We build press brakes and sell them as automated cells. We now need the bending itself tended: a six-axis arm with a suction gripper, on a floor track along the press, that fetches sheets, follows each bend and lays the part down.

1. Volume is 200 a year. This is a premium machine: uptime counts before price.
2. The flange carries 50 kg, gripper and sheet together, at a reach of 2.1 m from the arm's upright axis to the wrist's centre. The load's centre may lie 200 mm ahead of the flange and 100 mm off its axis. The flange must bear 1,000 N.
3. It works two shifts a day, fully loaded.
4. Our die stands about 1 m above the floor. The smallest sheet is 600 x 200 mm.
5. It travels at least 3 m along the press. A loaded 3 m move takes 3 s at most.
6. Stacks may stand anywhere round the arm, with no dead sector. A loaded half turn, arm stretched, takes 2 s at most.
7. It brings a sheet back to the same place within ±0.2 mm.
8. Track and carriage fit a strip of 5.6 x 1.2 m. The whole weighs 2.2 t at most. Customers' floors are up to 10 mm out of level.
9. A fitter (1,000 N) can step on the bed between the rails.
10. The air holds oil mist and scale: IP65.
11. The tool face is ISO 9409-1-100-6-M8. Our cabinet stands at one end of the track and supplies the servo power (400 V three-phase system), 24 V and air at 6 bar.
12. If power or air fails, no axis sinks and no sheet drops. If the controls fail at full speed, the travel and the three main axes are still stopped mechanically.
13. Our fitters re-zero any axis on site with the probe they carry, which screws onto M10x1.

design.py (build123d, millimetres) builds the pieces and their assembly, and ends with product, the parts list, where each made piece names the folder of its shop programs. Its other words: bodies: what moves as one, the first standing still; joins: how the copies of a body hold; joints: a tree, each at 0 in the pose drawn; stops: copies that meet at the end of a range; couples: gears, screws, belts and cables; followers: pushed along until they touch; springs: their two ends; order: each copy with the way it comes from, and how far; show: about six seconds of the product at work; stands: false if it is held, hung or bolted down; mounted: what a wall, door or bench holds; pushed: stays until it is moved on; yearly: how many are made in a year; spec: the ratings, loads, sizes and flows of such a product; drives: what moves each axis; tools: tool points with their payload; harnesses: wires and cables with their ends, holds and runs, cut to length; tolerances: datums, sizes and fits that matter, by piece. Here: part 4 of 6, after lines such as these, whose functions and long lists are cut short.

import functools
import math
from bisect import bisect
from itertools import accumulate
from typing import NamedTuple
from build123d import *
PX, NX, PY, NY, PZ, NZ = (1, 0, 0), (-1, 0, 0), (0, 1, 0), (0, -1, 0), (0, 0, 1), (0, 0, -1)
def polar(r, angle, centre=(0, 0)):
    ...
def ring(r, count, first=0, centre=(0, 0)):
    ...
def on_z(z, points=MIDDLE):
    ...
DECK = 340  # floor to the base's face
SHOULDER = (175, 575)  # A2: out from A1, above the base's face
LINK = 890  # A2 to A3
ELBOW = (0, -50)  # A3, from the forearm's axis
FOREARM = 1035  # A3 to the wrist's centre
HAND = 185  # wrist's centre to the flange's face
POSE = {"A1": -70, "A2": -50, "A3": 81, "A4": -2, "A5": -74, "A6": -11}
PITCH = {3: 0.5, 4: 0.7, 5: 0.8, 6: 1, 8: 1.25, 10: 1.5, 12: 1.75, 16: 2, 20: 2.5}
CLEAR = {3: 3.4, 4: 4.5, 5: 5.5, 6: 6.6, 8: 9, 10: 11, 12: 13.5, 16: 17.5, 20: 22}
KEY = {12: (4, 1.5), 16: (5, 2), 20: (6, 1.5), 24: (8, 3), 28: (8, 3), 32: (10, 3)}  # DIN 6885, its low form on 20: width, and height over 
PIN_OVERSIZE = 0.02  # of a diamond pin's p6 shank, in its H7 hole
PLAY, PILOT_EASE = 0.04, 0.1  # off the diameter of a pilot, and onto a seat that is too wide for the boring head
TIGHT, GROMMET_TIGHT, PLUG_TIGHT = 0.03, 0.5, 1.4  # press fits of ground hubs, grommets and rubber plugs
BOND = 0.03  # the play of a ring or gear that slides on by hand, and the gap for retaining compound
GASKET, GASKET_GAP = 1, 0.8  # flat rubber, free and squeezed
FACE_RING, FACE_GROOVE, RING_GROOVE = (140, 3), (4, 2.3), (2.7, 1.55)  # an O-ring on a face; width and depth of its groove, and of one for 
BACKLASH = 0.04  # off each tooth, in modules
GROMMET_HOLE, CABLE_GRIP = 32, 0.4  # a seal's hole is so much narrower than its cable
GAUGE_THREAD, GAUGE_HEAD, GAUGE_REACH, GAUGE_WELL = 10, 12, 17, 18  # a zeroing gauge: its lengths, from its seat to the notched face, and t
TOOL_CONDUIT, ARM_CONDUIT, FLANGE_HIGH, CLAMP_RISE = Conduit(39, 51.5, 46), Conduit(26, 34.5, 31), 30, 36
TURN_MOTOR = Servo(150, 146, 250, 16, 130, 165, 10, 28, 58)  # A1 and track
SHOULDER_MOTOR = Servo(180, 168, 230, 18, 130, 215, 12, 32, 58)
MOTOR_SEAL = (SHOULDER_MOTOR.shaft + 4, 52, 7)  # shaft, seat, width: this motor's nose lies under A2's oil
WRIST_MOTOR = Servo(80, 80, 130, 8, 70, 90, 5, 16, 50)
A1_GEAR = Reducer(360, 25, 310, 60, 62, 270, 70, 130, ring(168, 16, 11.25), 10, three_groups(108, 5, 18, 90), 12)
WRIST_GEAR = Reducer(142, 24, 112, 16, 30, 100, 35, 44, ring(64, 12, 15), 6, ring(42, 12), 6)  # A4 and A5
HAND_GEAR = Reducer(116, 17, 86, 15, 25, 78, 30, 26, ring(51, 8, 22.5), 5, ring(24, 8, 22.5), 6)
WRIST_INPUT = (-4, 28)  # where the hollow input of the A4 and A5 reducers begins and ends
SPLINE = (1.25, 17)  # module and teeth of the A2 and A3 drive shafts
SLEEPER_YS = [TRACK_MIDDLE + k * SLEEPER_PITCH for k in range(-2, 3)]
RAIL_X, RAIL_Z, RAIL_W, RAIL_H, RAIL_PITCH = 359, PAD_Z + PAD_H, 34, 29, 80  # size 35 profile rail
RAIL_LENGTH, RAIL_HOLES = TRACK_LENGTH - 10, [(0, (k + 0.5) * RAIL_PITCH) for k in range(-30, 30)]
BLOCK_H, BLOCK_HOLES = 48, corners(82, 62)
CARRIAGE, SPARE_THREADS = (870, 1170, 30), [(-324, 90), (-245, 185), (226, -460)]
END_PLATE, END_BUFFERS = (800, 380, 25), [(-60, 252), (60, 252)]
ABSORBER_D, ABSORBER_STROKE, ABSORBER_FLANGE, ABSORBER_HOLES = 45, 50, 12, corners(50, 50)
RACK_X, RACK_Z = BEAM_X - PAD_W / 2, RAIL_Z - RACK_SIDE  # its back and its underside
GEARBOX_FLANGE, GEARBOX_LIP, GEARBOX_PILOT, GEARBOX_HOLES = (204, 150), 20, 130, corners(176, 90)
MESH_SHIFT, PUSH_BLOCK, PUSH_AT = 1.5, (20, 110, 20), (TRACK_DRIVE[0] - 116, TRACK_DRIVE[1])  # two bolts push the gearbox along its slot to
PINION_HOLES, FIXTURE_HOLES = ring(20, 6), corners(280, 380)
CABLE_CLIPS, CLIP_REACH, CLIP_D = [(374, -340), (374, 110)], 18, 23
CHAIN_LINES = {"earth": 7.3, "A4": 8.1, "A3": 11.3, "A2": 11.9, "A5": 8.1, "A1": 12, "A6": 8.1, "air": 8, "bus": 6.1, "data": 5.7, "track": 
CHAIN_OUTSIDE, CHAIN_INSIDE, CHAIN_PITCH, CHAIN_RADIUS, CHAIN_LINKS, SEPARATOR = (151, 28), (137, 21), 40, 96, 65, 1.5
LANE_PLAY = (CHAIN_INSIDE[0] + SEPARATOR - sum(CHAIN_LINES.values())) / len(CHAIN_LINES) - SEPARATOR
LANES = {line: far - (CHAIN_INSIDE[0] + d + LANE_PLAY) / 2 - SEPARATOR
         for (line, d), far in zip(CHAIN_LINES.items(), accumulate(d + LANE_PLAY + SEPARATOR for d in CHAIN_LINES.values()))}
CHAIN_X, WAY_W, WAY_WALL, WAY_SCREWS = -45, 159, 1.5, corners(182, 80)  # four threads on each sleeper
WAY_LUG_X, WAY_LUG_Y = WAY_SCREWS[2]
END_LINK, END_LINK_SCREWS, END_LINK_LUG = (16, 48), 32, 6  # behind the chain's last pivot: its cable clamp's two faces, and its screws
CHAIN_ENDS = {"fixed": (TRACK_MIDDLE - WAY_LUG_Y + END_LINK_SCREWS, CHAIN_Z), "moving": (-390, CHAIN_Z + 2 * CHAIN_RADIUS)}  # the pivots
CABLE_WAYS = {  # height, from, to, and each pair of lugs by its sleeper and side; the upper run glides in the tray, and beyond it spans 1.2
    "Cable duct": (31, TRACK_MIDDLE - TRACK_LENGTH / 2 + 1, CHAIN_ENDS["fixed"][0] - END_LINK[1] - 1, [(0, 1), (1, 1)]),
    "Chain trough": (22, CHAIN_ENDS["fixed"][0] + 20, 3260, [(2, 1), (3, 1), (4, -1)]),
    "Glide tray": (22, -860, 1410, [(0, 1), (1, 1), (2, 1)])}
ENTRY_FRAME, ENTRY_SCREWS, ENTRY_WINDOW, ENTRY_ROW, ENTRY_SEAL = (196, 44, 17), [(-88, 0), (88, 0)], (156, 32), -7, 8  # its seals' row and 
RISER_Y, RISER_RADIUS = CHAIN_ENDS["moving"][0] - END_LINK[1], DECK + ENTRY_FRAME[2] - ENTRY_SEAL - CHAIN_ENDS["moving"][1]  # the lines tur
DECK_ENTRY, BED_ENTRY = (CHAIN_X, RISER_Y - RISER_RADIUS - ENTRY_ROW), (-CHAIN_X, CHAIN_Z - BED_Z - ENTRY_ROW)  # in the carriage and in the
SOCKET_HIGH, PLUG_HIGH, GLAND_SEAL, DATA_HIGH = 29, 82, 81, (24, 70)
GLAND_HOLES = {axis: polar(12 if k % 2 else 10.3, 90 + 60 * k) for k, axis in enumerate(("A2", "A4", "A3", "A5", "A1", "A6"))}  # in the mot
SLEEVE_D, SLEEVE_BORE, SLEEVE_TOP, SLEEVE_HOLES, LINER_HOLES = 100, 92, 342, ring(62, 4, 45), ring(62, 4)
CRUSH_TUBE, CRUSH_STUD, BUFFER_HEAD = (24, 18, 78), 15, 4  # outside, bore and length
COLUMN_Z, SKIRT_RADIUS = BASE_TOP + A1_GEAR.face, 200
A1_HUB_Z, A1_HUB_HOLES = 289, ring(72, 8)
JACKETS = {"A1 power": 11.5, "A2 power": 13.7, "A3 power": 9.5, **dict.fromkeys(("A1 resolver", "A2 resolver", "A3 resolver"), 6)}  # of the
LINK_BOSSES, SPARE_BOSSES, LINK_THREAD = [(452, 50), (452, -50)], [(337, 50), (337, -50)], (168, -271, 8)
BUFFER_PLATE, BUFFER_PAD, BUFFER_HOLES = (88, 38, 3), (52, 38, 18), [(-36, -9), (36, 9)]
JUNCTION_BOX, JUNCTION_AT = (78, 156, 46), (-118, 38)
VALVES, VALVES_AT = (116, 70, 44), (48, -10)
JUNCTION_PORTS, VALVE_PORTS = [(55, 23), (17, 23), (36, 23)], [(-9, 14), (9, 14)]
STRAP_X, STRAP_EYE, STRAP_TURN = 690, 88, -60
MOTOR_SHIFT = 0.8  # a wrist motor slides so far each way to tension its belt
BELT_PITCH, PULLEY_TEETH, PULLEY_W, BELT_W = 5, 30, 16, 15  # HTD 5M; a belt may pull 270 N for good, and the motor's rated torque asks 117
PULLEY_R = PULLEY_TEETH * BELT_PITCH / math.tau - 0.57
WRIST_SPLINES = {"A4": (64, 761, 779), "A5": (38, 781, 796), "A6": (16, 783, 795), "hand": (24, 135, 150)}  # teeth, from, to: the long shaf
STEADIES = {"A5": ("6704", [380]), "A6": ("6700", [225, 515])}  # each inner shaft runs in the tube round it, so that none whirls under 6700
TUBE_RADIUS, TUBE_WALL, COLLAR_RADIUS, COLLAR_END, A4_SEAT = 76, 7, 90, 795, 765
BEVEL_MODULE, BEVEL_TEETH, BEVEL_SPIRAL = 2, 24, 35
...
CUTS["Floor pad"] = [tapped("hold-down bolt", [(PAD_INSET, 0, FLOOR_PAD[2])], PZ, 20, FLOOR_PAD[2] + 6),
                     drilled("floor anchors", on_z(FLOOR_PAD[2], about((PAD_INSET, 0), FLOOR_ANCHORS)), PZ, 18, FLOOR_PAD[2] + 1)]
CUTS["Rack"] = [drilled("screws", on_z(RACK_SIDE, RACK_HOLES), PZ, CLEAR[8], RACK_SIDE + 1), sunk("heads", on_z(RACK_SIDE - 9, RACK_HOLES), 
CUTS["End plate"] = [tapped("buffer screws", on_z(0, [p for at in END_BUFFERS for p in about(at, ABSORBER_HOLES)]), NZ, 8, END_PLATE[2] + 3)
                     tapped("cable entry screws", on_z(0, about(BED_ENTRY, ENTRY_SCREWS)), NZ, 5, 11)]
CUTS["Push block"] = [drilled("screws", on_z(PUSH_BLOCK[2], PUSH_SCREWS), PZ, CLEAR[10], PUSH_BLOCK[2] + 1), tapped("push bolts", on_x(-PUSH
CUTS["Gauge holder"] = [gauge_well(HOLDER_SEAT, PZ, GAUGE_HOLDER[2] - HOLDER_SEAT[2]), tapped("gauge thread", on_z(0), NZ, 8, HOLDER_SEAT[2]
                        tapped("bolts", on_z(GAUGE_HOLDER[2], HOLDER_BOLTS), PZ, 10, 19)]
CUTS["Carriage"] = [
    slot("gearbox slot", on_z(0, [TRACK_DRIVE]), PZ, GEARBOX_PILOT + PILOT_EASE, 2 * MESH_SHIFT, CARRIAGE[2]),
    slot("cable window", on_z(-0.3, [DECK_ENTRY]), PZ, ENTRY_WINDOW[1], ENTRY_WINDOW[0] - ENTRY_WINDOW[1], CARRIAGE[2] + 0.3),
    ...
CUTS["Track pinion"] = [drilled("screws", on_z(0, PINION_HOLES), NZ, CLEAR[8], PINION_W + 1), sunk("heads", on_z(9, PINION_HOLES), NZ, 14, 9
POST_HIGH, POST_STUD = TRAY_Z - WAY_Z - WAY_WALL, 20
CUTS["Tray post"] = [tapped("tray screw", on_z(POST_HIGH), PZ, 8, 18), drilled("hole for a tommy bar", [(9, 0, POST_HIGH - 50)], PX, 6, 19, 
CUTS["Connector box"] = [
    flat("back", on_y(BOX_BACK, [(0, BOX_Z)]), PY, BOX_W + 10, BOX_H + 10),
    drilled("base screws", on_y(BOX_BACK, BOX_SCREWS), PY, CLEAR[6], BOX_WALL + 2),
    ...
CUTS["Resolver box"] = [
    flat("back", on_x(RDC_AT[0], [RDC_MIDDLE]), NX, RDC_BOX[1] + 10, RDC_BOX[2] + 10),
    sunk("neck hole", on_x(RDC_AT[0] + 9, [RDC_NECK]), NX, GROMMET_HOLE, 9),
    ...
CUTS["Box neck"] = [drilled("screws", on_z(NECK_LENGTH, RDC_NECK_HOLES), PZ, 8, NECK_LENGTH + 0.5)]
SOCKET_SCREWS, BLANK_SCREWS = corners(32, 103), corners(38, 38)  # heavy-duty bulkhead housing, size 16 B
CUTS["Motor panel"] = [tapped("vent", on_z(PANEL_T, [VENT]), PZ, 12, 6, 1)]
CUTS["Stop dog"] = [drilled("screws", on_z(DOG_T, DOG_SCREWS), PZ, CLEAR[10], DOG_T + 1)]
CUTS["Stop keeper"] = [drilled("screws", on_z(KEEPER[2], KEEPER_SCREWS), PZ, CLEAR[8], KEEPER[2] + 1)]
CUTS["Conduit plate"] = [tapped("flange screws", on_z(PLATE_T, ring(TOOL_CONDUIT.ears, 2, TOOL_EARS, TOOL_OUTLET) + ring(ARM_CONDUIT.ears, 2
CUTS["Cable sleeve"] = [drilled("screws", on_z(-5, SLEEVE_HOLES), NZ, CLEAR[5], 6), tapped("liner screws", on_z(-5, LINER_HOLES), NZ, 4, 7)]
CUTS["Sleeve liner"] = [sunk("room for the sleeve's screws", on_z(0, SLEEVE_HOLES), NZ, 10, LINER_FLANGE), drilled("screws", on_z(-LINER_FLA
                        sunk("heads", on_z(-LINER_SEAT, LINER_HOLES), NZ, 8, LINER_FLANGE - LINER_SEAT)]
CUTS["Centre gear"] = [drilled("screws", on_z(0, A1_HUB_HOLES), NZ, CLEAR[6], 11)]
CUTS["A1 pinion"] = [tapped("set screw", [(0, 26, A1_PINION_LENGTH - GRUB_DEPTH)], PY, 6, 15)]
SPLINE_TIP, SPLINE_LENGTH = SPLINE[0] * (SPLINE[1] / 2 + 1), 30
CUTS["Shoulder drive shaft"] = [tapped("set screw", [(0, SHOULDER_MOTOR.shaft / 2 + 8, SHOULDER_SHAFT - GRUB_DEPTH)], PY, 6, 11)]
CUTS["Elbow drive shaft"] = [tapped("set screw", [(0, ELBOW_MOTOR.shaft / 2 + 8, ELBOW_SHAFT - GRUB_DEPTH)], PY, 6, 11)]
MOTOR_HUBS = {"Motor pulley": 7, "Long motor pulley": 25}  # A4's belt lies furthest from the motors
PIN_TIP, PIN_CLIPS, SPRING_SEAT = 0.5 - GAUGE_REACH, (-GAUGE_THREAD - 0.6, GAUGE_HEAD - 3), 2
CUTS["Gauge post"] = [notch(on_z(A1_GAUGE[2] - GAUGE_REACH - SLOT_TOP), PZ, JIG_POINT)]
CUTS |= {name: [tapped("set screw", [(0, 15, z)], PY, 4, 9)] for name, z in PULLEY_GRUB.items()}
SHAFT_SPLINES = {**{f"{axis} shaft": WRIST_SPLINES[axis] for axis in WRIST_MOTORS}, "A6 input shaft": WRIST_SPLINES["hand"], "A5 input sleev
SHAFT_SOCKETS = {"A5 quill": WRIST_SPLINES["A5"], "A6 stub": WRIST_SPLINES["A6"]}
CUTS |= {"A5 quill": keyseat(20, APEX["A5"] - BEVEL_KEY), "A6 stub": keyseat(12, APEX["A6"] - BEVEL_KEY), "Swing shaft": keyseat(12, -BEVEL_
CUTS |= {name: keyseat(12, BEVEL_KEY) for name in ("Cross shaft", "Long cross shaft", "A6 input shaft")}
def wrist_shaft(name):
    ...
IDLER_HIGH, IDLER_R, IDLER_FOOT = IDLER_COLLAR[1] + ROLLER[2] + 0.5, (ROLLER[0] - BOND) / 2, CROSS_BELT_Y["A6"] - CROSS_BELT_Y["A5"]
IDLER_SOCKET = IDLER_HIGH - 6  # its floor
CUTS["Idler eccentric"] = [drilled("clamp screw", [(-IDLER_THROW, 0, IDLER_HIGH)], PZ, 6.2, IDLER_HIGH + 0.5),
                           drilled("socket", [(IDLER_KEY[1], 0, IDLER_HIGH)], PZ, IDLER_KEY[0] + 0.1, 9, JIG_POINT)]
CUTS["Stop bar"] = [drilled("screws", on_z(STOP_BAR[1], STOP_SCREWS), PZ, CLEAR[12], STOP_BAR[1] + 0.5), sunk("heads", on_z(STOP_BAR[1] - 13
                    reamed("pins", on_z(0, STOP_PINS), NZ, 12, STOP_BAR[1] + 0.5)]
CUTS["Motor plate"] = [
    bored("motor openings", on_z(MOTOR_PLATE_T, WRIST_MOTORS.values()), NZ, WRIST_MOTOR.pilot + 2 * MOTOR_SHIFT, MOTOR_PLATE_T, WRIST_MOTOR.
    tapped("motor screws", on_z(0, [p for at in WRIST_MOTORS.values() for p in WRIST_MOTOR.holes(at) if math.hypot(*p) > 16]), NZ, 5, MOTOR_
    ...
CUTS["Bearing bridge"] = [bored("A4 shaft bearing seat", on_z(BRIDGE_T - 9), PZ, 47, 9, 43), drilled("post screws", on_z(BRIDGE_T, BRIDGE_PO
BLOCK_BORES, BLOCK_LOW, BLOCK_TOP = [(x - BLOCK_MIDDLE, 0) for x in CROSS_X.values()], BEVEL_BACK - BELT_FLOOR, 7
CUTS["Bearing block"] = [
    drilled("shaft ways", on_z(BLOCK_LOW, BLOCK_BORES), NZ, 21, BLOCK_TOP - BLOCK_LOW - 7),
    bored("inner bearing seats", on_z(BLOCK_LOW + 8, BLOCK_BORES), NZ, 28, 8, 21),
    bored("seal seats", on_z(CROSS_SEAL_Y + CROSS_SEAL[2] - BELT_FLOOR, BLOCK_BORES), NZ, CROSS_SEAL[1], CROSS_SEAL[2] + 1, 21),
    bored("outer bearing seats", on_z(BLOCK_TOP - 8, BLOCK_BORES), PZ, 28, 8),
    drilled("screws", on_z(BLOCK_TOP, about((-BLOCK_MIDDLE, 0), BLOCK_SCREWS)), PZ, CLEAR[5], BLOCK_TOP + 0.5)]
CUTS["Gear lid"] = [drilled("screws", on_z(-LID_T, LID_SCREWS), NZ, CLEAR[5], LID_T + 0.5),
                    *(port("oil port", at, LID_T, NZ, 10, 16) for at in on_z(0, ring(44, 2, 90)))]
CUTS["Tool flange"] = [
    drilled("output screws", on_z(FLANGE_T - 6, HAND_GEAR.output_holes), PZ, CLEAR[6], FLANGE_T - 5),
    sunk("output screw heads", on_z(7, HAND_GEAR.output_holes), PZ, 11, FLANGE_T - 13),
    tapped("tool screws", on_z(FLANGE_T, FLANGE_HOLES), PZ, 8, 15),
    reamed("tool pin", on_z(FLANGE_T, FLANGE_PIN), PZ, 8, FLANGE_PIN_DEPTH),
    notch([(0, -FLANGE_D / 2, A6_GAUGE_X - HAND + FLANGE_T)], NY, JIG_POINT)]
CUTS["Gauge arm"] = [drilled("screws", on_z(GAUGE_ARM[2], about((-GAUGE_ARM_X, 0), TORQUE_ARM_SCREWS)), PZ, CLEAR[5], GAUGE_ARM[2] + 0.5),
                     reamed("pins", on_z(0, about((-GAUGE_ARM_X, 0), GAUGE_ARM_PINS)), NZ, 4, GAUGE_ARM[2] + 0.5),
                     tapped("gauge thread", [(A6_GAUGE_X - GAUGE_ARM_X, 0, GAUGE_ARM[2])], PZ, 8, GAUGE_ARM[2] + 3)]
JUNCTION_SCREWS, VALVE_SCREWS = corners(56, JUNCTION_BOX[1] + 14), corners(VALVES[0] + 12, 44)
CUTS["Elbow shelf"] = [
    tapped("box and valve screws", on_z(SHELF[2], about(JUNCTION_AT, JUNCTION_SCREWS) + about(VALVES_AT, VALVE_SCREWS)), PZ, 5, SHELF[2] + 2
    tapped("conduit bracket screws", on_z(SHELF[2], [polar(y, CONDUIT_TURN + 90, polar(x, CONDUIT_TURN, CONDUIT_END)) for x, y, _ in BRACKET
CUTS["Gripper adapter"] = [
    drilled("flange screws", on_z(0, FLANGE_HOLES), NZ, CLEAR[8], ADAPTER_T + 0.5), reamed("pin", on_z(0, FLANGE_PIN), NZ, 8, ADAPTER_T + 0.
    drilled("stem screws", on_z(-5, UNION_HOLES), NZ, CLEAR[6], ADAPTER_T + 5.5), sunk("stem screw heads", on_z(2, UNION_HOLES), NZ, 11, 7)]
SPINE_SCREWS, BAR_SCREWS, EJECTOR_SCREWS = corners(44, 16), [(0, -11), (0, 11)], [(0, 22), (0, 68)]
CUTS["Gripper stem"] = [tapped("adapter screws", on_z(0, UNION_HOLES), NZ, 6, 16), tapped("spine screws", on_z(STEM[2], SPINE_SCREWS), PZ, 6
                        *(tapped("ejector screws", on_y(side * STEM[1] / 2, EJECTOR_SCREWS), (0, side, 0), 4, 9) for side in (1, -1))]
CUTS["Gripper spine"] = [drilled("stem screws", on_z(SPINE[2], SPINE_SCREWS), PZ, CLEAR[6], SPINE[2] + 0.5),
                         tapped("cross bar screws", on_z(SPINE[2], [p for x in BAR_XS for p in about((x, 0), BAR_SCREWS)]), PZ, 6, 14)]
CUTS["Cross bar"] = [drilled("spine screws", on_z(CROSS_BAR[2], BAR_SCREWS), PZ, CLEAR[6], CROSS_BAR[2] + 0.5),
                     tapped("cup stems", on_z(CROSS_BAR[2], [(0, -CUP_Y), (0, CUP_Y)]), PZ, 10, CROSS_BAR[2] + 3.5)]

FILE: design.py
def make_a6_stub():
    with BuildPart() as piece:
        wrist_shaft("A6 stub")
    return piece.part


def make_a5_input_sleeve():
    with BuildPart() as piece:
        wrist_shaft("A5 input sleeve")
    return piece.part


def make_cross_shaft():
    with BuildPart() as piece:
        wrist_shaft("Cross shaft")
    return piece.part


def make_long_cross_shaft():
    with BuildPart() as piece:
        wrist_shaft("Long cross shaft")
    return piece.part


def make_swing_shaft():
    with BuildPart() as piece:
        wrist_shaft("Swing shaft")
    return piece.part


def make_a6_input_shaft():
    with BuildPart() as piece:
        wrist_shaft("A6 input shaft")
    return piece.part


def make_idler_eccentric():
    with BuildPart() as piece:
        turned("Idler eccentric")
        pocket(Pos(IDLER_KEY[1], 0) * hexagon(IDLER_KEY[0]), IDLER_SOCKET, IDLER_HIGH)
    return piece.part


def make_idler_foot():
    with BuildPart() as piece:
        turned("Idler foot")
    return piece.part


def make_bridge_post():
    with BuildPart() as piece:
        turned("Bridge post")
    return piece.part


def make_shelf_post():
    with BuildPart() as piece:
        turned("Shelf post")
    return piece.part


def make_gear_lid():
    with BuildPart() as piece:
        turned("Gear lid")
    return piece.part


def make_tool_flange():
    with BuildPart() as piece:
        turned("Tool flange")
    return piece.part


def make_gripper_adapter():
    with BuildPart() as piece:
        turned("Gripper adapter")
    return piece.part


# ================================================================ Bought parts, to their catalogue sizes
HEAD = {3: (5.5, 2.5), 4: (7, 3), 5: (8.5, 4), 6: (10, 5), 8: (13, 6), 10: (16, 8), 12: (18, 10)}  # ISO 4762: head and key
HEXAGON = {4: (7, 2.8, 3.2), 8: (13, 5.3, 6.8), 10: (16, 6.4, 8.4), 16: (24, 10, 14.8), 20: (30, 12.5, 18)}  # across flats, head, nut


def hexagon(flats):
    return polygon(ring(flats / math.sqrt(3), 6))


def shank(d, length):
    tip = min(0.12 * d, 0.6)
    return [(0, -length), (d / 2 - tip, -length), (d / 2, tip - length), (d / 2, 0)]


def make_cap_screw(d, length):
    head, key = HEAD[d]
    with BuildPart() as piece:
        turn(shank(d, length) + [(head / 2, 0), (head / 2, 0.9 * d), (head / 2 - 0.09 * d, d), (0, d)])
        pocket(hexagon(key), 0.45 * d, d)
    return piece.part


def make_set_screw(d, length):
    with BuildPart() as piece:
        turn(shank(d, length) + [(0, 0)])
        pocket(hexagon(d / 2), -0.39 * length, 0)
    return piece.part


def make_bolt(d, length):
    flats, head, _ = HEXAGON[d]
    with BuildPart() as piece:
        pad(hexagon(flats), 0, head)
        turn(bush(1.17 * flats, 0, 0, head, 0.08 * flats), mode=Mode.INTERSECT)
        turn(shank(d, length) + [(0, 0)])
    return piece.part


def make_nut(d, flats, height):
    with BuildPart() as piece:
        pad(hexagon(flats), 0, height)
        pocket(disc(d), 0, height)
    return piece.part


def make_round(profile):
    with BuildPart() as piece:
        turn(profile)
    return piece.part


def make_diamond_pin(d, length, shank):
    """Round where it is pressed in. Above that only two lands on the y axis bear, so it locates across x and gives along it."""
    seat, r, edge, land, lean = (d + PIN_OVERSIZE) / 2, (d - PLAY) / 2, 0.1 * d, max(1, d / 8), math.tan(math.radians(30))
    tip = r + land / 2 / lean
    with BuildPart() as piece:
        turn([(0, 0), (seat - edge, 0), (seat, edge), (seat, shank), (r, shank), (r, length - edge), (r - edge, length), (0, length)])
        pocket(disc(2 * d).cut(polygon([(tip * lean, 0), (0, tip), (-tip * lean, 0), (0, -tip)])).face(), shank, length)
    return piece.part


def bearing_rings(code):
    """The sections of the outer and the inner ring."""
    bore, d, width = (BEARINGS | THIN_BEARINGS)[code]
    split = bore + 0.32 * (d - bore)
    if all(code != steady for steady, _ in STEADIES.values()):
        return bush(d - BOND, split + 0.1, 0, width), bush(split, bore, 0, width)
    track = lambda r: [(r, 0), (r, width / 2 - 0.8), (r + 0.5, width / 2 - 0.3), (r + 0.5, width / 2 + 0.3), (r, width / 2 + 0.8), (r, width)]
    return [((d - BOND) / 2, 0), ((d - BOND) / 2, width), *track(split / 2 + 0.05)[::-1]], [*track(split / 2), (bore / 2, width), (bore / 2, 0)]


def make_servo_housing(m):
    """Flange on z = 0, shaft toward +z; with the stator and both bearings."""
    rear = -m.length
    with BuildPart() as piece:
        pad(oblong(m.body, m.body, 0.1 * m.body), 0.94 * rear, -m.lip)
        pad(oblong(0.94 * m.body, 0.94 * m.body, 0.36 * m.body), rear, 0.94 * rear)
        chamfer(piece.faces().sort_by(Axis.Z)[0].edges(), 0.03 * m.body)
        for x, y in m.holes():
            pocket(wrap([(x, y, m.screw + 1), (1.5 * x, 1.5 * y, 0.2 * m.circle + m.screw)]), rear, -m.lip)
        if m is not WRIST_MOTOR:  # the seam between stator and brake, and cooling ribs on the largest
            pocket(oblong(2 * m.body, 2 * m.body).cut(oblong(m.body - 2, m.body - 2, 0.1 * m.body)).face(), 0.6 * rear, 0.6 * rear + 1.5)
        if m is SHOULDER_MOTOR:
            with PolarLocations(m.body / 2, 4), GridLocations(1, 16, 1, 5):
                add(prism(oblong(6, 8), 0.6 * rear + 8, -m.lip - 6), mode=Mode.SUBTRACT)
        pad(oblong(m.flange, m.flange, 0.09 * m.flange), -m.lip, 0)
        turn([(0, 0), ((m.pilot - PLAY) / 2, 0), ((m.pilot - PLAY) / 2, 2.4), (m.pilot / 2 - 0.5, 2.8), (0, 2.8)])
        for at in m.holes():
            pocket(disc(m.screw + 2 * MOTOR_SHIFT if m is WRIST_MOTOR else CLEAR[m.screw], at), -m.lip, 0)
        r = m.shaft / 2 + 2.05
        turn([(0, 3), (r, 3), (r, 0.14 * rear), (0.26 * m.body, 0.14 * rear), (0.26 * m.body, 0.6 * rear), (r, 0.6 * rear), (r, 0.66 * rear), (0.36 * m.body, 0.66 * rear),
              (0.36 * m.body, 0.82 * rear), (0.22 * m.body, 0.82 * rear), (0.22 * m.body, 0.95 * rear), (0, 0.95 * rear)], mode=Mode.SUBTRACT)
        if m is SHOULDER_MOTOR:
            pocket(disc(MOTOR_SEAL[1]), -MOTOR_SEAL[2], 3)
        for x, y, z in servo_sockets(m):
            if m is WRIST_MOTOR:
                pad(oblong(12, 18, 1, (x, y)), z, rear + 3)
            else:
                pad(oblong(26, 26, 6, (y, z - 27)), m.body / 2 - 2, x + 13, END)
                pad(disc(23, (x, y)), z - 20, z)
    return piece.part


def servo_sockets(m):
    """The mouths of the power and resolver sockets."""
    return on_z(-m.length - 3, [(22, -11), (22, 11)]) if m is WRIST_MOTOR else on_z(56 - m.length, [(m.body / 2 + 20, -19), (m.body / 2 + 20, 19)])

def make_servo_rotor(m):
    r, rear, (key, height) = m.shaft / 2, -m.length, KEY[m.shaft]
    with BuildPart() as piece:
        turn([(0, m.reach), (r - 0.6, m.reach), (r - PLAY / 2, m.reach - 0.6), (r - PLAY / 2, 3), (r + 2, 3), (r + 2, 0.14 * rear - 0.1), (0.25 * m.body, 0.14 * rear - 0.1),
              (0.25 * m.body, 0.6 * rear + 0.1), (r + 2, 0.6 * rear + 0.1), (r + 2, 0.94 * rear), (0, 0.94 * rear)])
        pad(oblong(2 * height, key - PLAY, centre=(r, 0)), 4, m.reach - 3)
    return piece.part


def make_servo_brake(m):
    return make_round(bush(0.72 * m.body, m.shaft + 4.4, -0.82 * m.length, -0.66 * m.length))


def make_servo_resolver(m):
    return make_round(bush(0.44 * m.body, m.shaft + 4.8, -0.95 * m.length, -0.82 * m.length))


def make_reducer_case(g):
    """The pin ring, with the outer races of the main bearing."""
    r, bore, middle = (g.pilot - PLAY) / 2, g.output / 2 + 0.05, (g.barrel - g.back) / 2
    with BuildPart() as piece:
        turn([(bore, -g.back), (r - 1, -g.back), (r, 1 - g.back), (r, -7.4), (r - 1.6, -7.4), (r - 1.6, -4.6), (r, -4.6), (r, 0), (g.flange / 2, 0), (g.flange / 2, g.lip - 1), (g.flange / 2 - 1, g.lip), (r, g.lip), (r, g.barrel - 1),
              (r - 1, g.barrel), (bore, g.barrel), (bore, middle + 6), (bore + 2, middle + 4), (bore + 2, middle - 4), (bore, middle - 6)])
        machine([sunk("case screws", on_z(0, g.case_holes), PZ, CLEAR[g.case_screw], g.lip), *(notch(on_z(g.barrel, [at]), PZ) for at in g.notches)])
    return piece.part


def make_o_ring(bore, cord, z=0):
    with BuildPart() as piece:
        with Locations((0, 0, z)):
            Torus((bore + cord) / 2, cord / 2)
    return piece.part


def make_lip_seal(shaft, seat, width):
    """Its back lies on z = 0."""
    r, rim, gap = shaft / 2, seat / 2 + 0.1, (seat - shaft) / 2
    return make_round([(r + 0.15 * gap, 0), (rim, 0), (rim, width), (r + 0.7 * gap, width), (r + 0.7 * gap, 0.3 * width), (r + 0.4 * gap, 0.3 * width),
                       (r + 0.25 * gap, 0.9 * width), (r - 0.15, 0.9 * width)])


def output_threads(g):
    return tapped("output screws", on_z(g.face, g.output_holes), PZ, g.output_screw, 2.3 * g.output_screw)


def make_reducer_output(g):
    r, bore, middle = (g.output - PLAY) / 2, g.hub / 2 + 0.05, (g.barrel - g.back) / 2
    mouth = {A1_GEAR.hub: bore, WRIST_GEAR.hub: QUILL_SEAL[1] / 2}.get(g.hub, 0)  # A4's takes the quill's seal, and keeps its bearing in its seat
    front = [(bore, g.face)] if mouth == bore else [(mouth, g.face), (mouth, g.face - 6), (bore, g.face - 6)]
    with BuildPart() as piece:
        turn([(bore, -g.back), (r, -g.back), (r, middle - 6), (r + 2, middle - 4), (r + 2, middle + 4), (r, middle + 6), (r, g.face - 0.6), (r - 0.6, g.face), *front,
              (bore, middle + 4.05), (bore + 6, middle + 4.05), (bore + 6, middle - 4.05), (bore, middle - 4.05)])
        machine([output_threads(g)])
    return piece.part


A1_HUB_THREADS = tapped("centre gear screws", on_z(COLUMN_Z - A1_HUB_Z, A1_HUB_HOLES), NZ, 6, 12)


def make_reducer_input(g):
    """The sun gear or eccentric shaft."""
    r, middle, top = g.hub / 2, (g.barrel - g.back) / 2, COLUMN_Z - A1_HUB_Z
    start, end = {A1_GEAR.hub: (top - 6, 40), WRIST_GEAR.hub: WRIST_INPUT, HAND_GEAR.hub: (-8, 16)}.get(g.hub, (16 - g.back, max(52 - g.back, middle + 6)))
    with BuildPart() as piece:
        turn([(0, start), (r, start), (r, middle - 4), (r + 6, middle - 4), (r + 6, middle + 4), (r, middle + 4), (r, end), (0, end)])
        if g is A1_GEAR:
            pad(disc(162), top, top + 17)
            pocket(disc(SLEEVE_D + 4), start, end)
            machine([A1_HUB_THREADS])
        elif g in (WRIST_GEAR, HAND_GEAR):
            pocket(polygon(spline_socket(WRIST_SPLINES["A4" if g is WRIST_GEAR else "hand"][0])), start, end)
        else:
            pocket(gear_outline(*SPLINE, 0, 0.35), start, SPLINE_LENGTH + 19 - g.back)
    return piece.part


GEARBOX_FACE = RACK_Z + 30 - DECK  # the output's face, from the carriage's top
GEARBOX_THREADS = tapped("motor screws", on_z(GEARBOX_LIP, TURN_MOTOR.holes()), PZ, 10, GEARBOX_LIP), tapped("pinion screws", on_z(GEARBOX_FACE, PINION_HOLES), NZ, 8, 14)


def make_gearbox_case():
    with BuildPart() as piece:
        plate("Gearbox case", oblong(*GEARBOX_FLANGE, 12), GEARBOX_LIP)
        machine([slot("screw slots", on_z(0, GEARBOX_HOLES), PZ, CLEAR[10], 2 * MESH_SHIFT, GEARBOX_LIP)])
        pad(disc(GEARBOX_PILOT - PLAY), GEARBOX_FACE + 6, 0)
        turn([(0, GEARBOX_FACE), (32.05, GEARBOX_FACE), (32.05, -66.05), (50, -66.05), (50, -44.95), (26, -44.95), (26, -36.95), (21.05, -36.95), (21.05, GEARBOX_LIP - 4),
              (TURN_MOTOR.pilot / 2, GEARBOX_LIP - 4), (TURN_MOTOR.pilot / 2, GEARBOX_LIP), (0, GEARBOX_LIP)], mode=Mode.SUBTRACT)
        machine(GEARBOX_THREADS[:1])
    return piece.part


def make_gearbox_output():
    with BuildPart() as piece:
        turn([(0, GEARBOX_FACE - 8), (10 - PLAY / 2, GEARBOX_FACE - 8), (10 - PLAY / 2, GEARBOX_FACE), (32, GEARBOX_FACE), (32, -66), (49.5, -66), (49.5, -45), (0, -45)])
        machine(GEARBOX_THREADS[1:])
    return piece.part


def make_gearbox_input():
    with BuildPart() as piece:
        turn([(0, -44.9), (25.5, -44.9), (25.5, -37), (21, -37), (21, 14), (14, 14), (14, -39), (0, -39)])
        cut_keyway(TURN_MOTOR.shaft, -38, 14)
    return piece.part


def rail_section(play=0.0):
    w, h = RAIL_W / 2 + play, RAIL_H + play
    side = [(w, 0), (w, 10), (w - 4, 14), (w - 4, 18), (w, 22), (w, h - 3), (w - 3, h)]
    return polygon(side + [(-x, z) for x, z in side[::-1]])


BLOCK_THREADS = tapped("carriage screws", on_z(BLOCK_H, BLOCK_HOLES), PZ, 10, 18)


def make_rail():
    with BuildPart() as piece:
        pad(rail_section(), -RAIL_LENGTH / 2, RAIL_LENGTH / 2, SIDE)
        with Locations(*RAIL_HOLES):
            add(round_body([(0, 0), (4.5, 0), (4.5, RAIL_H - 12), (7, RAIL_H - 12), (7, RAIL_H), (0, RAIL_H)]), mode=Mode.SUBTRACT)
    return piece.part


def make_rail_block():
    with BuildPart() as piece:
        pad(oblong(70, 112), 7.5, BLOCK_H - 1)
        pad(oblong(100, 80), BLOCK_H - 18, BLOCK_H)
        pocket(rail_section(0.05), -60, 60, SIDE)
        machine([BLOCK_THREADS])
    return piece.part


def make_bevel_gear(bore, hand):
    """A spiral mitre gear with its apex at the origin and its back toward +z. hand: 1 right, -1 left."""
    cone, pitch = BEVEL_MODULE * BEVEL_TEETH / math.sqrt(2), math.pi / 4
    base = math.asin(math.sin(pitch) * math.cos(math.radians(20)))
    root, tip = pitch - math.atan(1.25 * BEVEL_MODULE / cone), pitch + math.atan(BEVEL_MODULE / cone)
    roll = lambda a: math.acos(math.cos(a) / math.cos(base)) / math.sin(base) - math.acos(math.tan(base) / math.tan(a)) if a > base else 0
    half = lambda a: math.degrees((math.pi / 2 - 1.5 * BACKLASH) / BEVEL_TEETH + roll(pitch) - roll(a))
    flank = [root, base + 0.008, pitch, tip + 0.004]
    spiral = lambda z, a: hand * math.degrees(math.tan(math.radians(BEVEL_SPIRAL)) / math.sin(pitch) * math.log(z / math.cos(a) / cone))
    gap = lambda z: Wire.make_polygon([(*polar(z * math.tan(a), side * (180 / BEVEL_TEETH - half(a)) + spiral(z, a)), z) for side in (-1, 1) for a in flank[::side]])
    toe, heel = ((reach / (1 + 1 / math.tan(tip)), reach / (1 + math.tan(tip))) for reach in (BEVEL_FRONT + 15.8, BEVEL_MODULE * BEVEL_TEETH))
    hub = bore / 2 + 7
    with BuildPart() as piece:
        turn([(0, BEVEL_FRONT), (15.8, BEVEL_FRONT), toe, heel, (21, 27), (0, 27)])
        with PolarLocations(0, BEVEL_TEETH, 180 / BEVEL_TEETH):
            add(Solid.make_loft([gap(z) for z in (15, 18, 21, 24, 28)]), mode=Mode.SUBTRACT)
        turn(bush(2 * hub, 0, 26, BEVEL_BACK - SHIM))
        pocket(disc(bore), 0, BEVEL_BACK)
        cut_keyway(bore, 0, BEVEL_BACK)
    return piece.part


def make_key(d):
    """As it lies in a shaft along z."""
    width, height = KEY[d]
    with BuildPart() as piece:
        pad(wrap([(0, side * (KEY_LENGTH - width) / 2, width / 2) for side in (-1, 1)]), d / 2 - KEY_DEPTH, d / 2 + height, END)
    return piece.part


def make_circlip(groove, thickness, outside, gap):
    with BuildPart() as piece:
        turn(bush(outside, groove, 0, thickness))
        pocket(oblong(outside, gap, centre=(outside / 2, 0)), 0, thickness)
    return piece.part


def make_block_ring():
    """An O-ring as it lies round the bearing block."""
    line = wrap([(*at, WELL_D / 2 + RING_GROOVE[1] / 2) for at in BLOCK_BORES]).outer_wire()
    with BuildPart() as piece:
        sweep(Plane(origin=line @ 0, z_dir=line % 0) * disc(2), line)
    return piece.part


def make_track_buffer():
    """Its flange lies on z = 0, outside the end plate; the plunger stands a stroke out of the inside. Drawn as one"""
    r, face = ABSORBER_D / 2, END_PLATE[2] + ABSORBER_STROKE
    with BuildPart() as piece:
        turn([(0, -110), (r - 1, -110), (r, -109), (r, END_PLATE[2] - 12), (7, END_PLATE[2] - 12), (7, face - 12), (17.5, face - 12), (17.5, face, 2), (0, face)])
        pad(oblong(70, 70, 6), -ABSORBER_FLANGE, 0)
        machine([sunk("screws", on_z(-ABSORBER_FLANGE, ABSORBER_HOLES), PZ, CLEAR[8], ABSORBER_FLANGE)])
    return piece.part


def way_screws(name):
    return way_lugs(*(SLEEPER_YS[k] + side * WAY_LUG_Y for k, side in CABLE_WAYS[name][3]))


def make_cable_way(name):
    """A steel channel with fixing lugs; the duct has its lid on."""
    h, start, end, _ = CABLE_WAYS[name]
    with BuildPart() as piece:
        pad(oblong(WAY_W, end - start, centre=(CHAIN_X, (start + end) / 2)), 0, h)
        pocket(oblong(WAY_W - 2 * WAY_WALL, end - start, centre=(CHAIN_X, (start + end) / 2)), WAY_WALL, h - WAY_WALL * (name == "Cable duct"))
        for at in way_screws(name):
            pad(oblong(26, 30, centre=at).cut(disc(CLEAR[8], at)).face(), 0, WAY_WALL)
    return piece.part


CHAIN_LENGTH, CHAIN_CHEEK = CHAIN_LINKS * CHAIN_PITCH, (CHAIN_OUTSIDE[0] - CHAIN_INSIDE[0]) / 4


def chain_pivot(run):
    """(y, z) so far along the chain from its fixed end."""
    (start, low), (end, _) = CHAIN_ENDS.values()
    lower = (CHAIN_LENGTH - math.pi * CHAIN_RADIUS + end - start) / 2
    bend = min(max(run - lower, 0), math.pi * CHAIN_RADIUS)
    return polar(CHAIN_RADIUS, math.degrees(bend / CHAIN_RADIUS) - 90, (start + lower - abs(run - lower - bend), low + CHAIN_RADIUS))


def chain_cheeks(start, end, outer):
    """A link's two side plates between its pivots; each outer pair laps over two inner ones."""
    near = CHAIN_INSIDE[0] / 2 + CHAIN_CHEEK * outer
    outline = wrap([(y, 0, CHAIN_OUTSIDE[1] / 2 - 0.5 * outer) for y in (start, end)])
    return [prism(outline, side * near, side * (near + CHAIN_CHEEK), END) for side in (-1, 1)]


def chain_link(outer):
    """Along Y. Every second one has the separators."""
    lanes = [oblong(*CHAIN_INSIDE)] if outer else [oblong(d + LANE_PLAY, CHAIN_INSIDE[1], centre=(LANES[line], 0)) for line, d in CHAIN_LINES.items()]
    frame = oblong(CHAIN_OUTSIDE[0] - 2 * CHAIN_CHEEK * (not outer), CHAIN_OUTSIDE[1] - outer).cut(*lanes).face()
    return union(prism(frame, -5, 5, SIDE), *chain_cheeks(-CHAIN_PITCH / 2, CHAIN_PITCH / 2, outer))


def make_energy_chain():
    links, pivots = [chain_link(False), chain_link(True)], [chain_pivot(k * CHAIN_PITCH) for k in range(CHAIN_LINKS + 1)]
    with BuildPart() as piece:
        add([Pos(0, (y0 + y1) / 2, (z0 + z1) / 2) * Rot(math.degrees(math.atan2(z1 - z0, y1 - y0)), 0, 0) * links[k % 2]
             for k, ((y0, z0), (y1, z1)) in enumerate(zip(pivots, pivots[1:]))], clean=False)
    return piece.part


def make_chain_end_link(seat):
    """About its pivot, with the strain relief that grips each line. seat: the height of the face that it is screwed to."""
    (front, back), lug = END_LINK, sorted((seat, seat - math.copysign(END_LINK_LUG, seat)))
    with BuildPart() as piece:
        pad(oblong(CHAIN_OUTSIDE[0], back - front, centre=(0, -(front + back) / 2)), *sorted((seat, -math.copysign(CHAIN_OUTSIDE[1] / 2 - 2, seat))))
        pad(oblong(2 * WAY_LUG_X + 22, back - front, 4, (0, -END_LINK_SCREWS)), *lug)
        add(chain_cheeks(-front, 0, True))
        for side in (-1, 1):
            pocket(disc(CLEAR[8], (side * WAY_LUG_X, -END_LINK_SCREWS)), *lug)
        for line, d in CHAIN_LINES.items():
            pocket(disc(d, (LANES[line], 0)), front, back, SIDE)
    return piece.part


def make_riser_duct():
    """Behind the moving end link; it leads the lines up through the carriage's window."""
    floor, wall, top = RISER_RADIUS + max(CHAIN_LINES.values()) / 2 + 0.4, 2, DECK - CHAIN_ENDS["moving"][1]
    plan, (w, h) = oblong(CHAIN_OUTSIDE[0], 2 * floor, centre=(0, -END_LINK[1] - floor)), ENTRY_WINDOW
    neck = wrap([(side * (w - h) / 2, DECK_ENTRY[1] - CHAIN_ENDS["moving"][0], h / 2 - 0.5) for side in (-1, 1)])
    with BuildPart() as piece:
        pad(disc(2 * (floor + wall), (-END_LINK[1], RISER_RADIUS)), -CHAIN_OUTSIDE[0] / 2, CHAIN_OUTSIDE[0] / 2, END)
        pocket(disc(2 * floor, (-END_LINK[1], RISER_RADIUS)), -CHAIN_INSIDE[0] / 2, CHAIN_INSIDE[0] / 2, END)
        pad(plan, -floor, top, mode=Mode.INTERSECT)
        for beside in plan.cut(neck).faces():
            pocket(beside, top - CARRIAGE[2], top)
    return piece.part


def make_entry_frame():
    with BuildPart() as piece:
        plate("Cable entry frame", oblong(*ENTRY_FRAME[:2], 6), ENTRY_FRAME[2], *(disc(CLEAR[5], at) for at in ENTRY_SCREWS), *(disc(d, (LANES[line], ENTRY_ROW)) for line, d in CHAIN_LINES.items()))
        pocket(oblong(*ENTRY_WINDOW, 4), 0, ENTRY_FRAME[2] - ENTRY_SEAL)
    return piece.part


def make_grommet(holes):
    r = (GROMMET_HOLE + GROMMET_TIGHT) / 2
    with BuildPart() as piece:
        turn([(0, -7), (r - 1, -7), (r, -5), (r, 0), (r + 3, 0), (r + 3, 3), (r, 5), (0, 5)])
        for d, at in holes:
            pocket(disc(d, at), -7, 5)
    return piece.part


def make_belt(centres, rollers):
    pressed = lambda out, side: [(x, y, out - 1.82 - ROLLER[1] / 2) for x, y in rollers if side * y > 0]
    band = lambda out: wrap([(0, 0, PULLEY_R + out), *pressed(out, -1), (centres, 0, PULLEY_R + out), *pressed(out, 1)])
    with BuildPart() as piece:
        pad(band(1.8), 0.5, 0.5 + BELT_W)
        pocket(band(0.02), 0, PULLEY_W)
    return piece.part


def make_conduit_flange(c):
    with BuildPart() as piece:
        pad(wrap([(c.ears, 0, 6), (0, 0.1, c.d / 2 + 6), (-c.ears, 0, 6), (0, -0.1, c.d / 2 + 6)]), 0, 5.5)
        turn(bush(c.d + 9, 0, 1, FLANGE_HIGH, 1.5))
        pocket(disc(c.d), 0, FLANGE_HIGH)
        for at in ring(c.ears, 2):
            pocket(disc(CLEAR[4], at), 0, 6)
    return piece.part


def make_conduit_clamp():
    r = TOOL_CONDUIT.d / 2
    with BuildPart() as piece:
        pad(wrap([(-50, 3, 3), (50, 3, 3), (50, CLAMP_RISE + 6, 3), (0, CLAMP_RISE, r + 7), (-50, CLAMP_RISE + 6, 3)]), -16, 16, END)
        pocket(disc(2 * r, (0, CLAMP_RISE)), -16, 16, END)
        machine([sunk("screws", on_z(0, CLAMP_HOLES), PZ, CLEAR[6], 30), sunk("heads", on_z(21, CLAMP_HOLES), PZ, 11, 70)])
    return piece.part


INNER_CLAMP_THREADS = tapped("screws", [(0, z, 0) for _, z in LINK_BOSSES], NZ, 8, 13)


def make_inner_clamp():
    with BuildPart() as piece:
        pad(wrap([(-55, 3, 3), (55, 3, 3), (55, 18, 3), (0, CLAMP_RISE, ARM_CONDUIT.d / 2 + 7), (-55, 18, 3)]), -12, 12, END)
        pocket(disc(ARM_CONDUIT.d, (0, CLAMP_RISE)), -12, 12, END)
        machine([INNER_CLAMP_THREADS])
    return piece.part


def make_coiled_hose(hand):
    """From an ejector's port to an outer cup's stem, in the gripper's frame."""
    x, y, z = PORTS[0]
    coil = [(x + 35 + 1.6 * k, *polar(17, 90 + 45 * k, (y + 6, z))) for k in range(1, 62)]
    points = [(x - 6, y, z), (x + 4, y, z), (x + 20, y + 5, z + 6), *coil, (BAR_XS[-1] - 62, CUP_Y + 18, z + 6), (BAR_XS[-1] - 14, CUP_Y + 3, z + 30),
              (BAR_XS[-1], CUP_Y, CUP_PORT - 4), (BAR_XS[-1], CUP_Y, CUP_PORT + 6)]
    points = [Vector(u, hand * v, w) for u, v, w in points]
    line = Wire([Edge.make_line(*points[:2]), Edge.make_spline(points[1:-1], [Vector(PX), Vector(PZ)], scale=False), Edge.make_line(*points[-2:])])
    with BuildPart() as piece:
        sweep(aim(points[0], PX) * disc(4), line)
    return piece.part


def make_stop_buffer():
    with BuildPart() as piece:
        plate("Stop buffer", oblong(*BUFFER_PLATE[:2], 3), BUFFER_PLATE[2], *(disc(CLEAR[6], at) for at in BUFFER_HOLES))
        add(drafted(oblong(*BUFFER_PAD[:2], 4), Plane.XY.offset(BUFFER_PLATE[2]), 0, BUFFER_PAD[2], 2, 3))
    return piece.part


def make_motor_socket():
    with BuildPart() as piece:
        plate("Motor socket", oblong(44, 114, 4), 5, *(disc(CLEAR[4], at) for at in SOCKET_SCREWS))
        pad(oblong(43, 93, 5), 5, SOCKET_HIGH)
        pad(oblong(34, 78, 2), -12, 0)
    return piece.part


def make_motor_plug():
    with BuildPart() as piece:
        add(drafted(oblong(43, 93, 5), Plane.XY, 0, 62, 6, 2))
        pad(oblong(53, 16, 2, (0, 30)), -12, 14)
        pad(oblong(53, 16, 2, (0, -30)), -12, 14)
        pocket(oblong(43.2, 100), -12, 0)
        pad(Rot(0, 0, 90) * hexagon(43), 62, 70)
        turn(bush(40, 0, 69, PLUG_HIGH, 2))
        for axis, at in GLAND_HOLES.items():
            pocket(disc(CHAIN_LINES[axis], at), GLAND_SEAL, PLUG_HIGH)
    return piece.part


def make_data_socket():
    with BuildPart() as piece:
        turn(shank(20, 10) + [(13, 0), (13, 4), (0, 4)])
        pad(oblong(30, 30, 3), 4, 9)
        pad(oblong(25, 25, 3), 9, DATA_HIGH[0])
    return piece.part


def make_data_plug():
    """With the bow that locks it."""
    with BuildPart() as piece:
        add(drafted(oblong(26, 26, 3), Plane.XY, 0, 48, 3, 1))
        pad(oblong(31, 20, 2, (0, 5.5)), 2, 10)
        pad(Rot(0, 0, 90) * hexagon(22), 48, 62)
        turn(bush(19, 0, 61, DATA_HIGH[1], 3))
    return piece.part


def make_cable_clip():
    with BuildPart() as piece:
        pad(disc(CLIP_D, (-CLIP_REACH, CLIP_D / 2)), -7, 7, SIDE)
        plate("Cable clip", oblong(CLIP_REACH + 7, 14, centre=((7 - CLIP_REACH) / 2, 0)), 1.6, disc(CLEAR[6]))
        pocket(disc(CLIP_D - 5, (-CLIP_REACH, CLIP_D / 2)), -7, 7, SIDE)
    return piece.part


def make_panel_socket(thread, flats, barrel, height, back):
    with BuildPart() as piece:
        pad(hexagon(flats), 0, 4)
        turn(shank(thread, back) + [(barrel / 2, 1), (barrel / 2, height - 1), (barrel / 2 - 1, height), (0, height)])
    return piece.part


def make_junction_box():
    w, d, h = JUNCTION_BOX
    with BuildPart() as piece:
        pad(oblong(w, d, 7), 0, h)
        fillet(piece.faces().sort_by(Axis.Z)[-1].edges(), 3)
        plate("Junction box", oblong(w - 8, d + 28, 5), 4, *(disc(CLEAR[5], at) for at in JUNCTION_SCREWS))
        for at in JUNCTION_PORTS:
            pad(disc(12, at), w / 2 - 1, w / 2 + 12, END)
    return piece.part


def make_valve_block():
    w, d, h = VALVES
    with BuildPart() as piece:
        plate("Valve block", oblong(w + 24, d, 3), 4, *(disc(CLEAR[5], at) for at in VALVE_SCREWS))
        pad(oblong(w, d), 4, h - 22)
        with Locations((0, 0, h - 11)), GridLocations(w / 6, 1, 6, 1):
            Box(w / 6 - 3, d - 8, 22)
        for at in VALVE_PORTS:
            pad(disc(13, at), w / 2 - 1, w / 2 + 1, END)
    return piece.part


def make_union_rotor():
    with BuildPart() as piece:
        turn([(0, 0), (34, 0), (34, 3.9), (30, 3.9), (30, 28.1), (41, 28.1), (41, UNION_H), (0, UNION_H)])
        machine([sunk("screws", on_z(0, UNION_HOLES), PZ, CLEAR[6], UNION_H)])
    return piece.part


UNION_LUG = tapped("torque arm screw", [(0, SWING_SEAM - 2 + 17, 22)], PZ, 5, 10)


def make_union_stator():
    with BuildPart() as piece:
        turn(bush(82, 60.1, 4, 28, 0.5))
        pad(oblong(14, 22, 4, (0, -47)), 12, 22)
        machine([UNION_LUG])
    return piece.part


def make_ejector():
    with BuildPart() as piece:
        plate("Ejector", oblong(30, 70, 3, (0, STEM[2] / 2)), 18, *(disc(CLEAR[4], at) for at in EJECTOR_SCREWS))
        pocket(disc(4, (PORTS[0][2] - STEM_Z, 9)), -15, 15, END)
    return piece.part


def make_suction_cup():
    """Its ribs press through the oil; free, they end just short of the lip."""
    with BuildPart() as piece:
        turn([(1.5, 0), (20, 0), (22, 6), (CUP_D / 2, 14), (CUP_D / 2, 16), (CUP_D / 2 - 4, 16), (18, 10), (1.5, 10)])
        for k in range(8):
            pad(wrap([(*polar(r, 45 * k), 1.5) for r in (8, 16)]), 9, 15.5)
    return piece.part


def make_hose_strap():
    eye = polar(STRAP_EYE, 0)
    with BuildPart() as piece:
        pad(disc(2 * TUBE_RADIUS + 4), -9, 9)
        pad(wrap([(TUBE_RADIUS, 0, 12), (*eye, 10)]), -9, 9)
        pocket(disc(2 * TUBE_RADIUS - 1.8), -9, 9)
        pocket(disc(12, eye), -9, 9)
    return piece.part


# ================================================================ Assembly, in the order of the work
# Socket screws are of class 12.9. Threads get medium threadlocker, which also seals those that go through a wall.
# The screws of the three PC-ABS covers and of the I/O module's PC case go in dry, with a nylon patch: liquid threadlocker cracks these plastics.
# The A1, A2 and A3 gears run in oil and the mitre gears in fluid grease; the wrist's reducers come greased and sealed.
# A film of flange sealant closes the bare joints of forearm, bulkhead, box neck, box cover and blanking plate, and the screw heads in the wrist's gear rooms, and isn't drawn
FLOOR = Location()
BASE = Pos(0, 0, DECK)
COLUMN = BASE * Rot(0, 0, 90 + POSE["A1"])
LINK_ARM = COLUMN * Pos(SHOULDER[0], 0, SHOULDER[1]) * Rot(0, POSE["A2"], 0)
ARM = LINK_ARM * Pos(LINK, 0, 0) * Rot(0, POSE["A3"], 0) * Pos(0, 0, -ELBOW[1])
WRIST = ARM * Pos(FOREARM, 0, 0) * Rot(POSE["A4"], 0, 0)
SWING = WRIST * Rot(0, POSE["A5"], 0)
NOSE = SWING * aim((HAND, 0, 0), PX, NZ).location
TOOL = NOSE * Rot(0, 0, POSE["A6"])

PIECES, MAKERS, PLACES, BODIES, JOINS, SPRINGS, STEPS = {}, {}, {}, {}, [], [], [[]]
SILVER, BLUE, DARK, BLACK = "#b9bcc0 paint", "#2a7fd4 paint", "#3a3835 paint", "#141414 paint"


def point(frame, at):
    return [round(v, 3) for v in (frame * Pos(*at)).position]


def way(frame, direction):
    return [round(v, 6) for v in (frame * Pos(*direction)).position - frame.position]


def threads(cuts):
    return [{"male": False, "d": c.d, "pitch": c.pitch, "from": p, "to": tuple(Vector(p) - Vector(c.out) * c.depth)} for c in cuts if c.kind == "tap" for p in c.points]


def stud(d, length, pitch=0):
    return [{"male": True, "d": d, "pitch": pitch or PITCH[d], "from": [0, 0, 0], "to": [0, 0, -length]}]

def made(material, finish, *names, **more):
    for name in names:
        folder = name.lower().replace(" ", "_").replace("-", "_")
        PIECES[name] = {"folder": folder, "material": material, "finish": finish, "threads": threads(CUTS.get(name, ())), **more}
        MAKERS[name] = globals()["make_" + folder]


def bought(name, sold_as, maker, *sizes, **more):
    PIECES[name] = {"bought": sold_as, **more}
    MAKERS[name] = functools.partial(maker, *sizes)
    return name


class Station:
    """Places copies in one link's frame, on one body."""

    def __init__(self, frame, body):
        self.frame, self.body = frame, body

    def on(self, body):
        return Station(self.frame, body)

    def at(self, origin, z=PZ, x=None, spin=0):
        return Station(self.frame * aim(origin, z, x).location * Rot(0, 0, spin), self.body)

    def place(self, name, points=((0, 0, 0),), z=PZ, x=None, spin=0):
        names = []
        for origin in points:
            PLACES.setdefault(name, []).append(self.at(origin, z, x, spin).frame)
            names.append(f"{name}-{len(PLACES[name])}")
        BODIES.setdefault(self.body, []).extend(names)
        return names

    def step(self, names, side, travel=60, **more):
        straight = STEPS[-1] and not {"path", "in_place"} & set(more)
        STEPS[-1].append({"put": names, **({"from": way(self.frame, side), "travel": travel} if straight else {}), **more})
        return names

    def put(self, name, points=((0, 0, 0),), z=PZ, x=None, spin=0, side=None, travel=60, **more):
        return self.step(self.place(name, points, z, x, spin), side or z, travel, **more)

    def screws(self, d, length, points, out=PZ, well=2, **more):
        return self.put(bought(f"Screw M{d}x{length}", f"ISO4762 M{d}x{length}", make_cap_screw, d, length, finish="zinc steel"), points, out, travel=length + well, **more)

    def bolts(self, d, length, points, out=PZ, **more):
        return self.put(bought(f"Bolt M{d}x{length}", f"ISO4017 M{d}x{length}", make_bolt, d, length), points, out, travel=length + 2, **more)

    def nuts(self, d, points, out=PZ, **more):
        return self.put(bought(f"Nut M{d}", f"ISO4032 M{d}", make_nut, d, HEXAGON[d][0], HEXAGON[d][2]), points, out, **more)

    def grub(self, d, length, tip, out):
        name = bought(f"Set screw M{d}x{length}", f"ISO4026 M{d}x{length}", make_set_screw, d, length)
        return self.put(name, [Vector(tip) + Vector(out) * length], out, travel=length + 6)

    def pins(self, d, length, points, out, seat):
        join("press", self.put(bought(f"Pin {d}x{length}", f"ISO2338 {d}x{length}", make_round, bush(d, 0, 0, length, 0.1 * d)), points, out, travel=length), seat)

    def diamond_pin(self, d, length, depth, at, out, locator, seat):
        """The second locator of a pair, pressed depth into its seat, with its lands square to the line to the first."""
        name = bought(f"Diamond pin {d}x{length}", f"diamond locating pin {d} x {length}, hardened and ground, shank p6", make_diamond_pin, d, length, depth - 0.5, **STEEL)
        join("press", self.put(name, [at], out, tuple(Vector(locator) - Vector(at)), travel=length), seat)

    def pin_pair(self, d, length, depth, points, out, seat):
        """A round pin and a diamond pin."""
        self.pins(d, length, points[:1], out, seat)
        self.diamond_pin(d, length, depth, points[1], out, points[0], seat)

    def bearing(self, code, origin, out, seat, shaft_body, side=None, travel=0):
        """Fits a sealed ball bearing, bonds it into the seat if there is one, and gives the inner ring."""
        width, sections = (BEARINGS | THIN_BEARINGS)[code][2], bearing_rings(code)
        sold_as, more = (f"BEARING {code}", {}) if code in BEARINGS else (f"ball bearing {code}-2RS", STEEL)
        outer = self.place(bought(f"Bearing {code} outer", sold_as, make_round, sections[0], **more), [origin], out)
        inner = self.on(shaft_body).place(bought(f"Bearing {code} inner", sold_as, make_round, sections[1], **more), [origin], out)
        self.step(outer + inner, side or out, travel or width + 4)
        join("glue", outer, seat)
        return inner

    def key(self, d, **more):
        """This and the next two: in a mitre gear's frame."""
        return self.put(f"Key {KEY[d][0]}x4x{KEY_LENGTH}", on_z(BEVEL_KEY), side=PX, **{"travel": 6} | more)

    def shims(self, d, **more):
        return self.put(f"Shim pack {d}", on_z(BEVEL_BACK - SHIM), **more)

    def circlip(self, d, face=BEVEL_FRONT, out=NZ):
        return self.put(f"Circlip {d}", on_z(face), out, in_place="opened")

    def gauge(self, seat, out, travel=GAUGE_REACH + 2):
        gauge = self.at(seat, out)
        bench()
        name = gauge.put("Zeroing gauge")[0]
        spring = gauge.put("Gauge spring", on_z(SPRING_SEAT))
        SPRINGS.append({"copy": spring[0], "from": [self.body, point(gauge.frame, (0, 0, SPRING_SEAT))], "to": [self.body, point(gauge.frame, (0, 0, PIN_CLIPS[1]))]})
        bench()
        gauge.put("Gauge pin")
        gauge.put("Gauge clip", on_z(PIN_CLIPS[1]), side=NX, travel=6)
        gauge.close(f"pin of {name}", PZ, 32)
        gauge.put("Gauge clip", on_z(PIN_CLIPS[0]), side=NX, travel=6)
        gauge.close(name.lower(), PZ, travel)

    def plugs(self, name):
        """Closes the piece's ports."""
        for cut in CUTS[name]:
            if cut.name.endswith("port"):
                self.put(f"Port plug M{cut.d}", [Vector(cut.points[0]) - Vector(cut.out) * 0.5], cut.out, travel=14)

    def grommet(self, origin, out, wall, *holes):
        """Presses a split grommet into the wall, and gives each hole (diameter, place) as a hold for a harness."""
        sizes, face = "+".join(f"{d:g}" for d, _ in holes), self.at(origin, out)
        name = bought(f"Grommet {GROMMET_HOLE}x{sizes}", f"split strain relief grommet {GROMMET_HOLE} x {sizes}", make_grommet, holes, material="rubber EPDM", finish="black rubber")
        copy = join("press", face.put(name, travel=12), wall)
        return [face.hold(copy, (*at, 0), PZ) for _, at in holes]

    def cable_seal(self, origin, out, wall, cables):
        """A grommet with a hole of its own for each jacketed cable."""
        return dict(zip((f"{name} outlet" for name in cables), self.grommet(origin, out, wall, *((JACKETS[name] - CABLE_GRIP, at) for name, at in cables.items()))))

    def entry_frame(self):
        """Gives its seals as holds."""
        frame = self.put("Cable entry frame", travel=20)
        self.screws(5, 25, on_z(ENTRY_FRAME[2], ENTRY_SCREWS))
        return {line: self.hold(frame, (x, ENTRY_ROW, ENTRY_FRAME[2] - ENTRY_SEAL / 2), PZ) for line, x in LANES.items()}

    def o_ring(self, bore, cord, at, out=PZ, **more):
        name = f"O-ring {round(bore)}x{cord}"
        return self.put(bought(name, f"{name} NBR 70", make_o_ring, bore, cord, material="rubber NBR", finish="black rubber"), [at], out, **more)

    def lip_seal(self, size, back, wet, seat, side, travel=20):
        """Presses a shaft seal in, with its lip toward wet."""
        sizes = "x".join(map(str, size))
        name = bought(f"Lip seal {sizes}", f"radial lip seal {sizes} FKM with garter spring", make_lip_seal, *size, **RUBBER)
        join("press", self.put(name, [back], wet, side=side, travel=travel), seat)

    def face_ring(self, at, out, bore=FACE_RING[0]):
        return self.o_ring(bore, FACE_RING[1], Vector(at) + Vector(out) * (FACE_RING[1] / 2 - FACE_GROOVE[1]), out, travel=6)

    def spigot_ring(self, r, start):
        return self.o_ring(2 * (r - RING_GROOVE[1]), 2, (0, 0, start + RING_GROOVE[0] / 2), in_place="opened")  # stretched over the spigot

    def gasket(self, name, seam, out, x=None, travel=20):
        """Lays a gasket under the cover whose rim is at seam."""
        return self.put(name, [Vector(seam) - Vector(out) * (GASKET + GASKET_GAP) / 2], out, x, travel=travel)

    def hold(self, by, at, along, how="by"):
        return {how: by[0], "at": point(self.frame, at), "along": way(self.frame, along)}

    def close(self, name, side, travel):
        """Ends the group that bench() began, and fits it."""
        steps = STEPS.pop()
        STEPS[-1].append({"group": name, "steps": steps})
        self.step(["@" + name], side, travel)

    def servo(self, kind, rotor, spin=0):
        names = [n for part in ("housing", "brake", "resolver") for n in self.place(f"{kind} motor {part}")]
        if f"{kind} motor seal" in PIECES:
            names += self.place(f"{kind} motor seal", on_z(-MOTOR_SEAL[2]))
        return self.step(names + self.on(rotor).place(f"{kind} motor rotor", spin=spin), NZ, 70)

    def reducer(self, kind, output, fast, side=PZ, spin=0, travel=90):
        names = self.place(f"{kind} reducer case") + self.on(output).place(f"{kind} reducer output", spin=spin) + self.on(fast).place(f"{kind} reducer input")
        return self.step(names + self.place(f"{kind} reducer O-ring"), side, travel)


def bench():
    """Begins a group that is built aside."""
    STEPS.append([])


def outer_ring(inner):
    return [name.replace("inner", "outer") for name in inner]


def join(how, firsts, seconds):
    JOINS.extend([a, b, how] for a in firsts for b in seconds)
    return firsts


made("structural steel S355", BLUE, "Beam", "Sleeper", "Gusset", "Rack ledge")
made("structural steel S355", "#6f9fdc paint", "Carriage")
made("structural steel S355", "#8d9295 paint", "End plate")
made("structural steel S355", "steel", "Rail pad")
made("mild steel S235", "blackened steel", "Floor pad", "Push block", "Gauge holder")
made("structural steel S355", "blackened steel", "Stop dog", "Stop tooth", "Stop keeper")
made("mild steel S235", "zinc steel", "Torque arm")
made("mild steel S235", "zinc steel", "Tray post", threads=[*threads(CUTS["Tray post"]), stud(8, POST_STUD)[0] | {"from": [0, 0, -2.5]}])
made("acetal (POM)", "black plastic", "Sleeve liner")
made("mild steel S235", BLACK, "Conduit bracket", "Bulkhead", "Blanking plate", "Resolver box lid")
made("mild steel S235", "#2b2624 paint", "Conduit plate")
made("mild steel S235", DARK, "Box cover")
made("mild steel S235", "#4d5356 paint", "Motor panel", "Media panel", threads=[])
made("ductile iron", DARK, "Base")
made("ductile iron", SILVER, "Column", "Link arm")
made("aluminium A356", SILVER, "Arm housing", "Forearm", "Wrist housing", "Swing housing")
made("aluminium A356", DARK, "Connector box")
made("aluminium A356", BLACK, "Resolver box")
made("aluminium 5052-H32", "aluminium", "Tread plate")
made("aluminium 6061-T6", "aluminium", "Motor plate", "Bearing bridge", "Bridge post", "Bearing block", "Gear lid", "Elbow shelf", "Shelf post", "Gripper adapter", "Gauge arm")
made("aluminium 6061-T6", BLACK, "Box neck", "Gripper stem", "Gripper spine", "Cross bar")
made("alloy steel 42CrMo4", "steel", "Rack", "Centre gear", "A1 pinion", "Shoulder drive shaft", "Elbow drive shaft", "Tool flange",
     *SHAFT_SPLINES, *SHAFT_SOCKETS, "Cross shaft", "Long cross shaft", "Swing shaft")
made("alloy steel 42CrMo4", "blackened steel", "Small-bore pulley", "Tube pulley", "Stop slider")
made("steel C45", "blackened steel", *MOTOR_HUBS, "Bearing pulley", "Stop bar", "Idler eccentric", "Idler foot")
made("steel C45", "blackened steel", "Gauge post", threads=[stud(10, 15)[0] | {"from": [0, 0, -3]}])
made("mild steel S235", "blackened steel", "Crush tube", threads=[stud(10, CRUSH_STUD)[0] | {"from": [0, 0, -3]}])
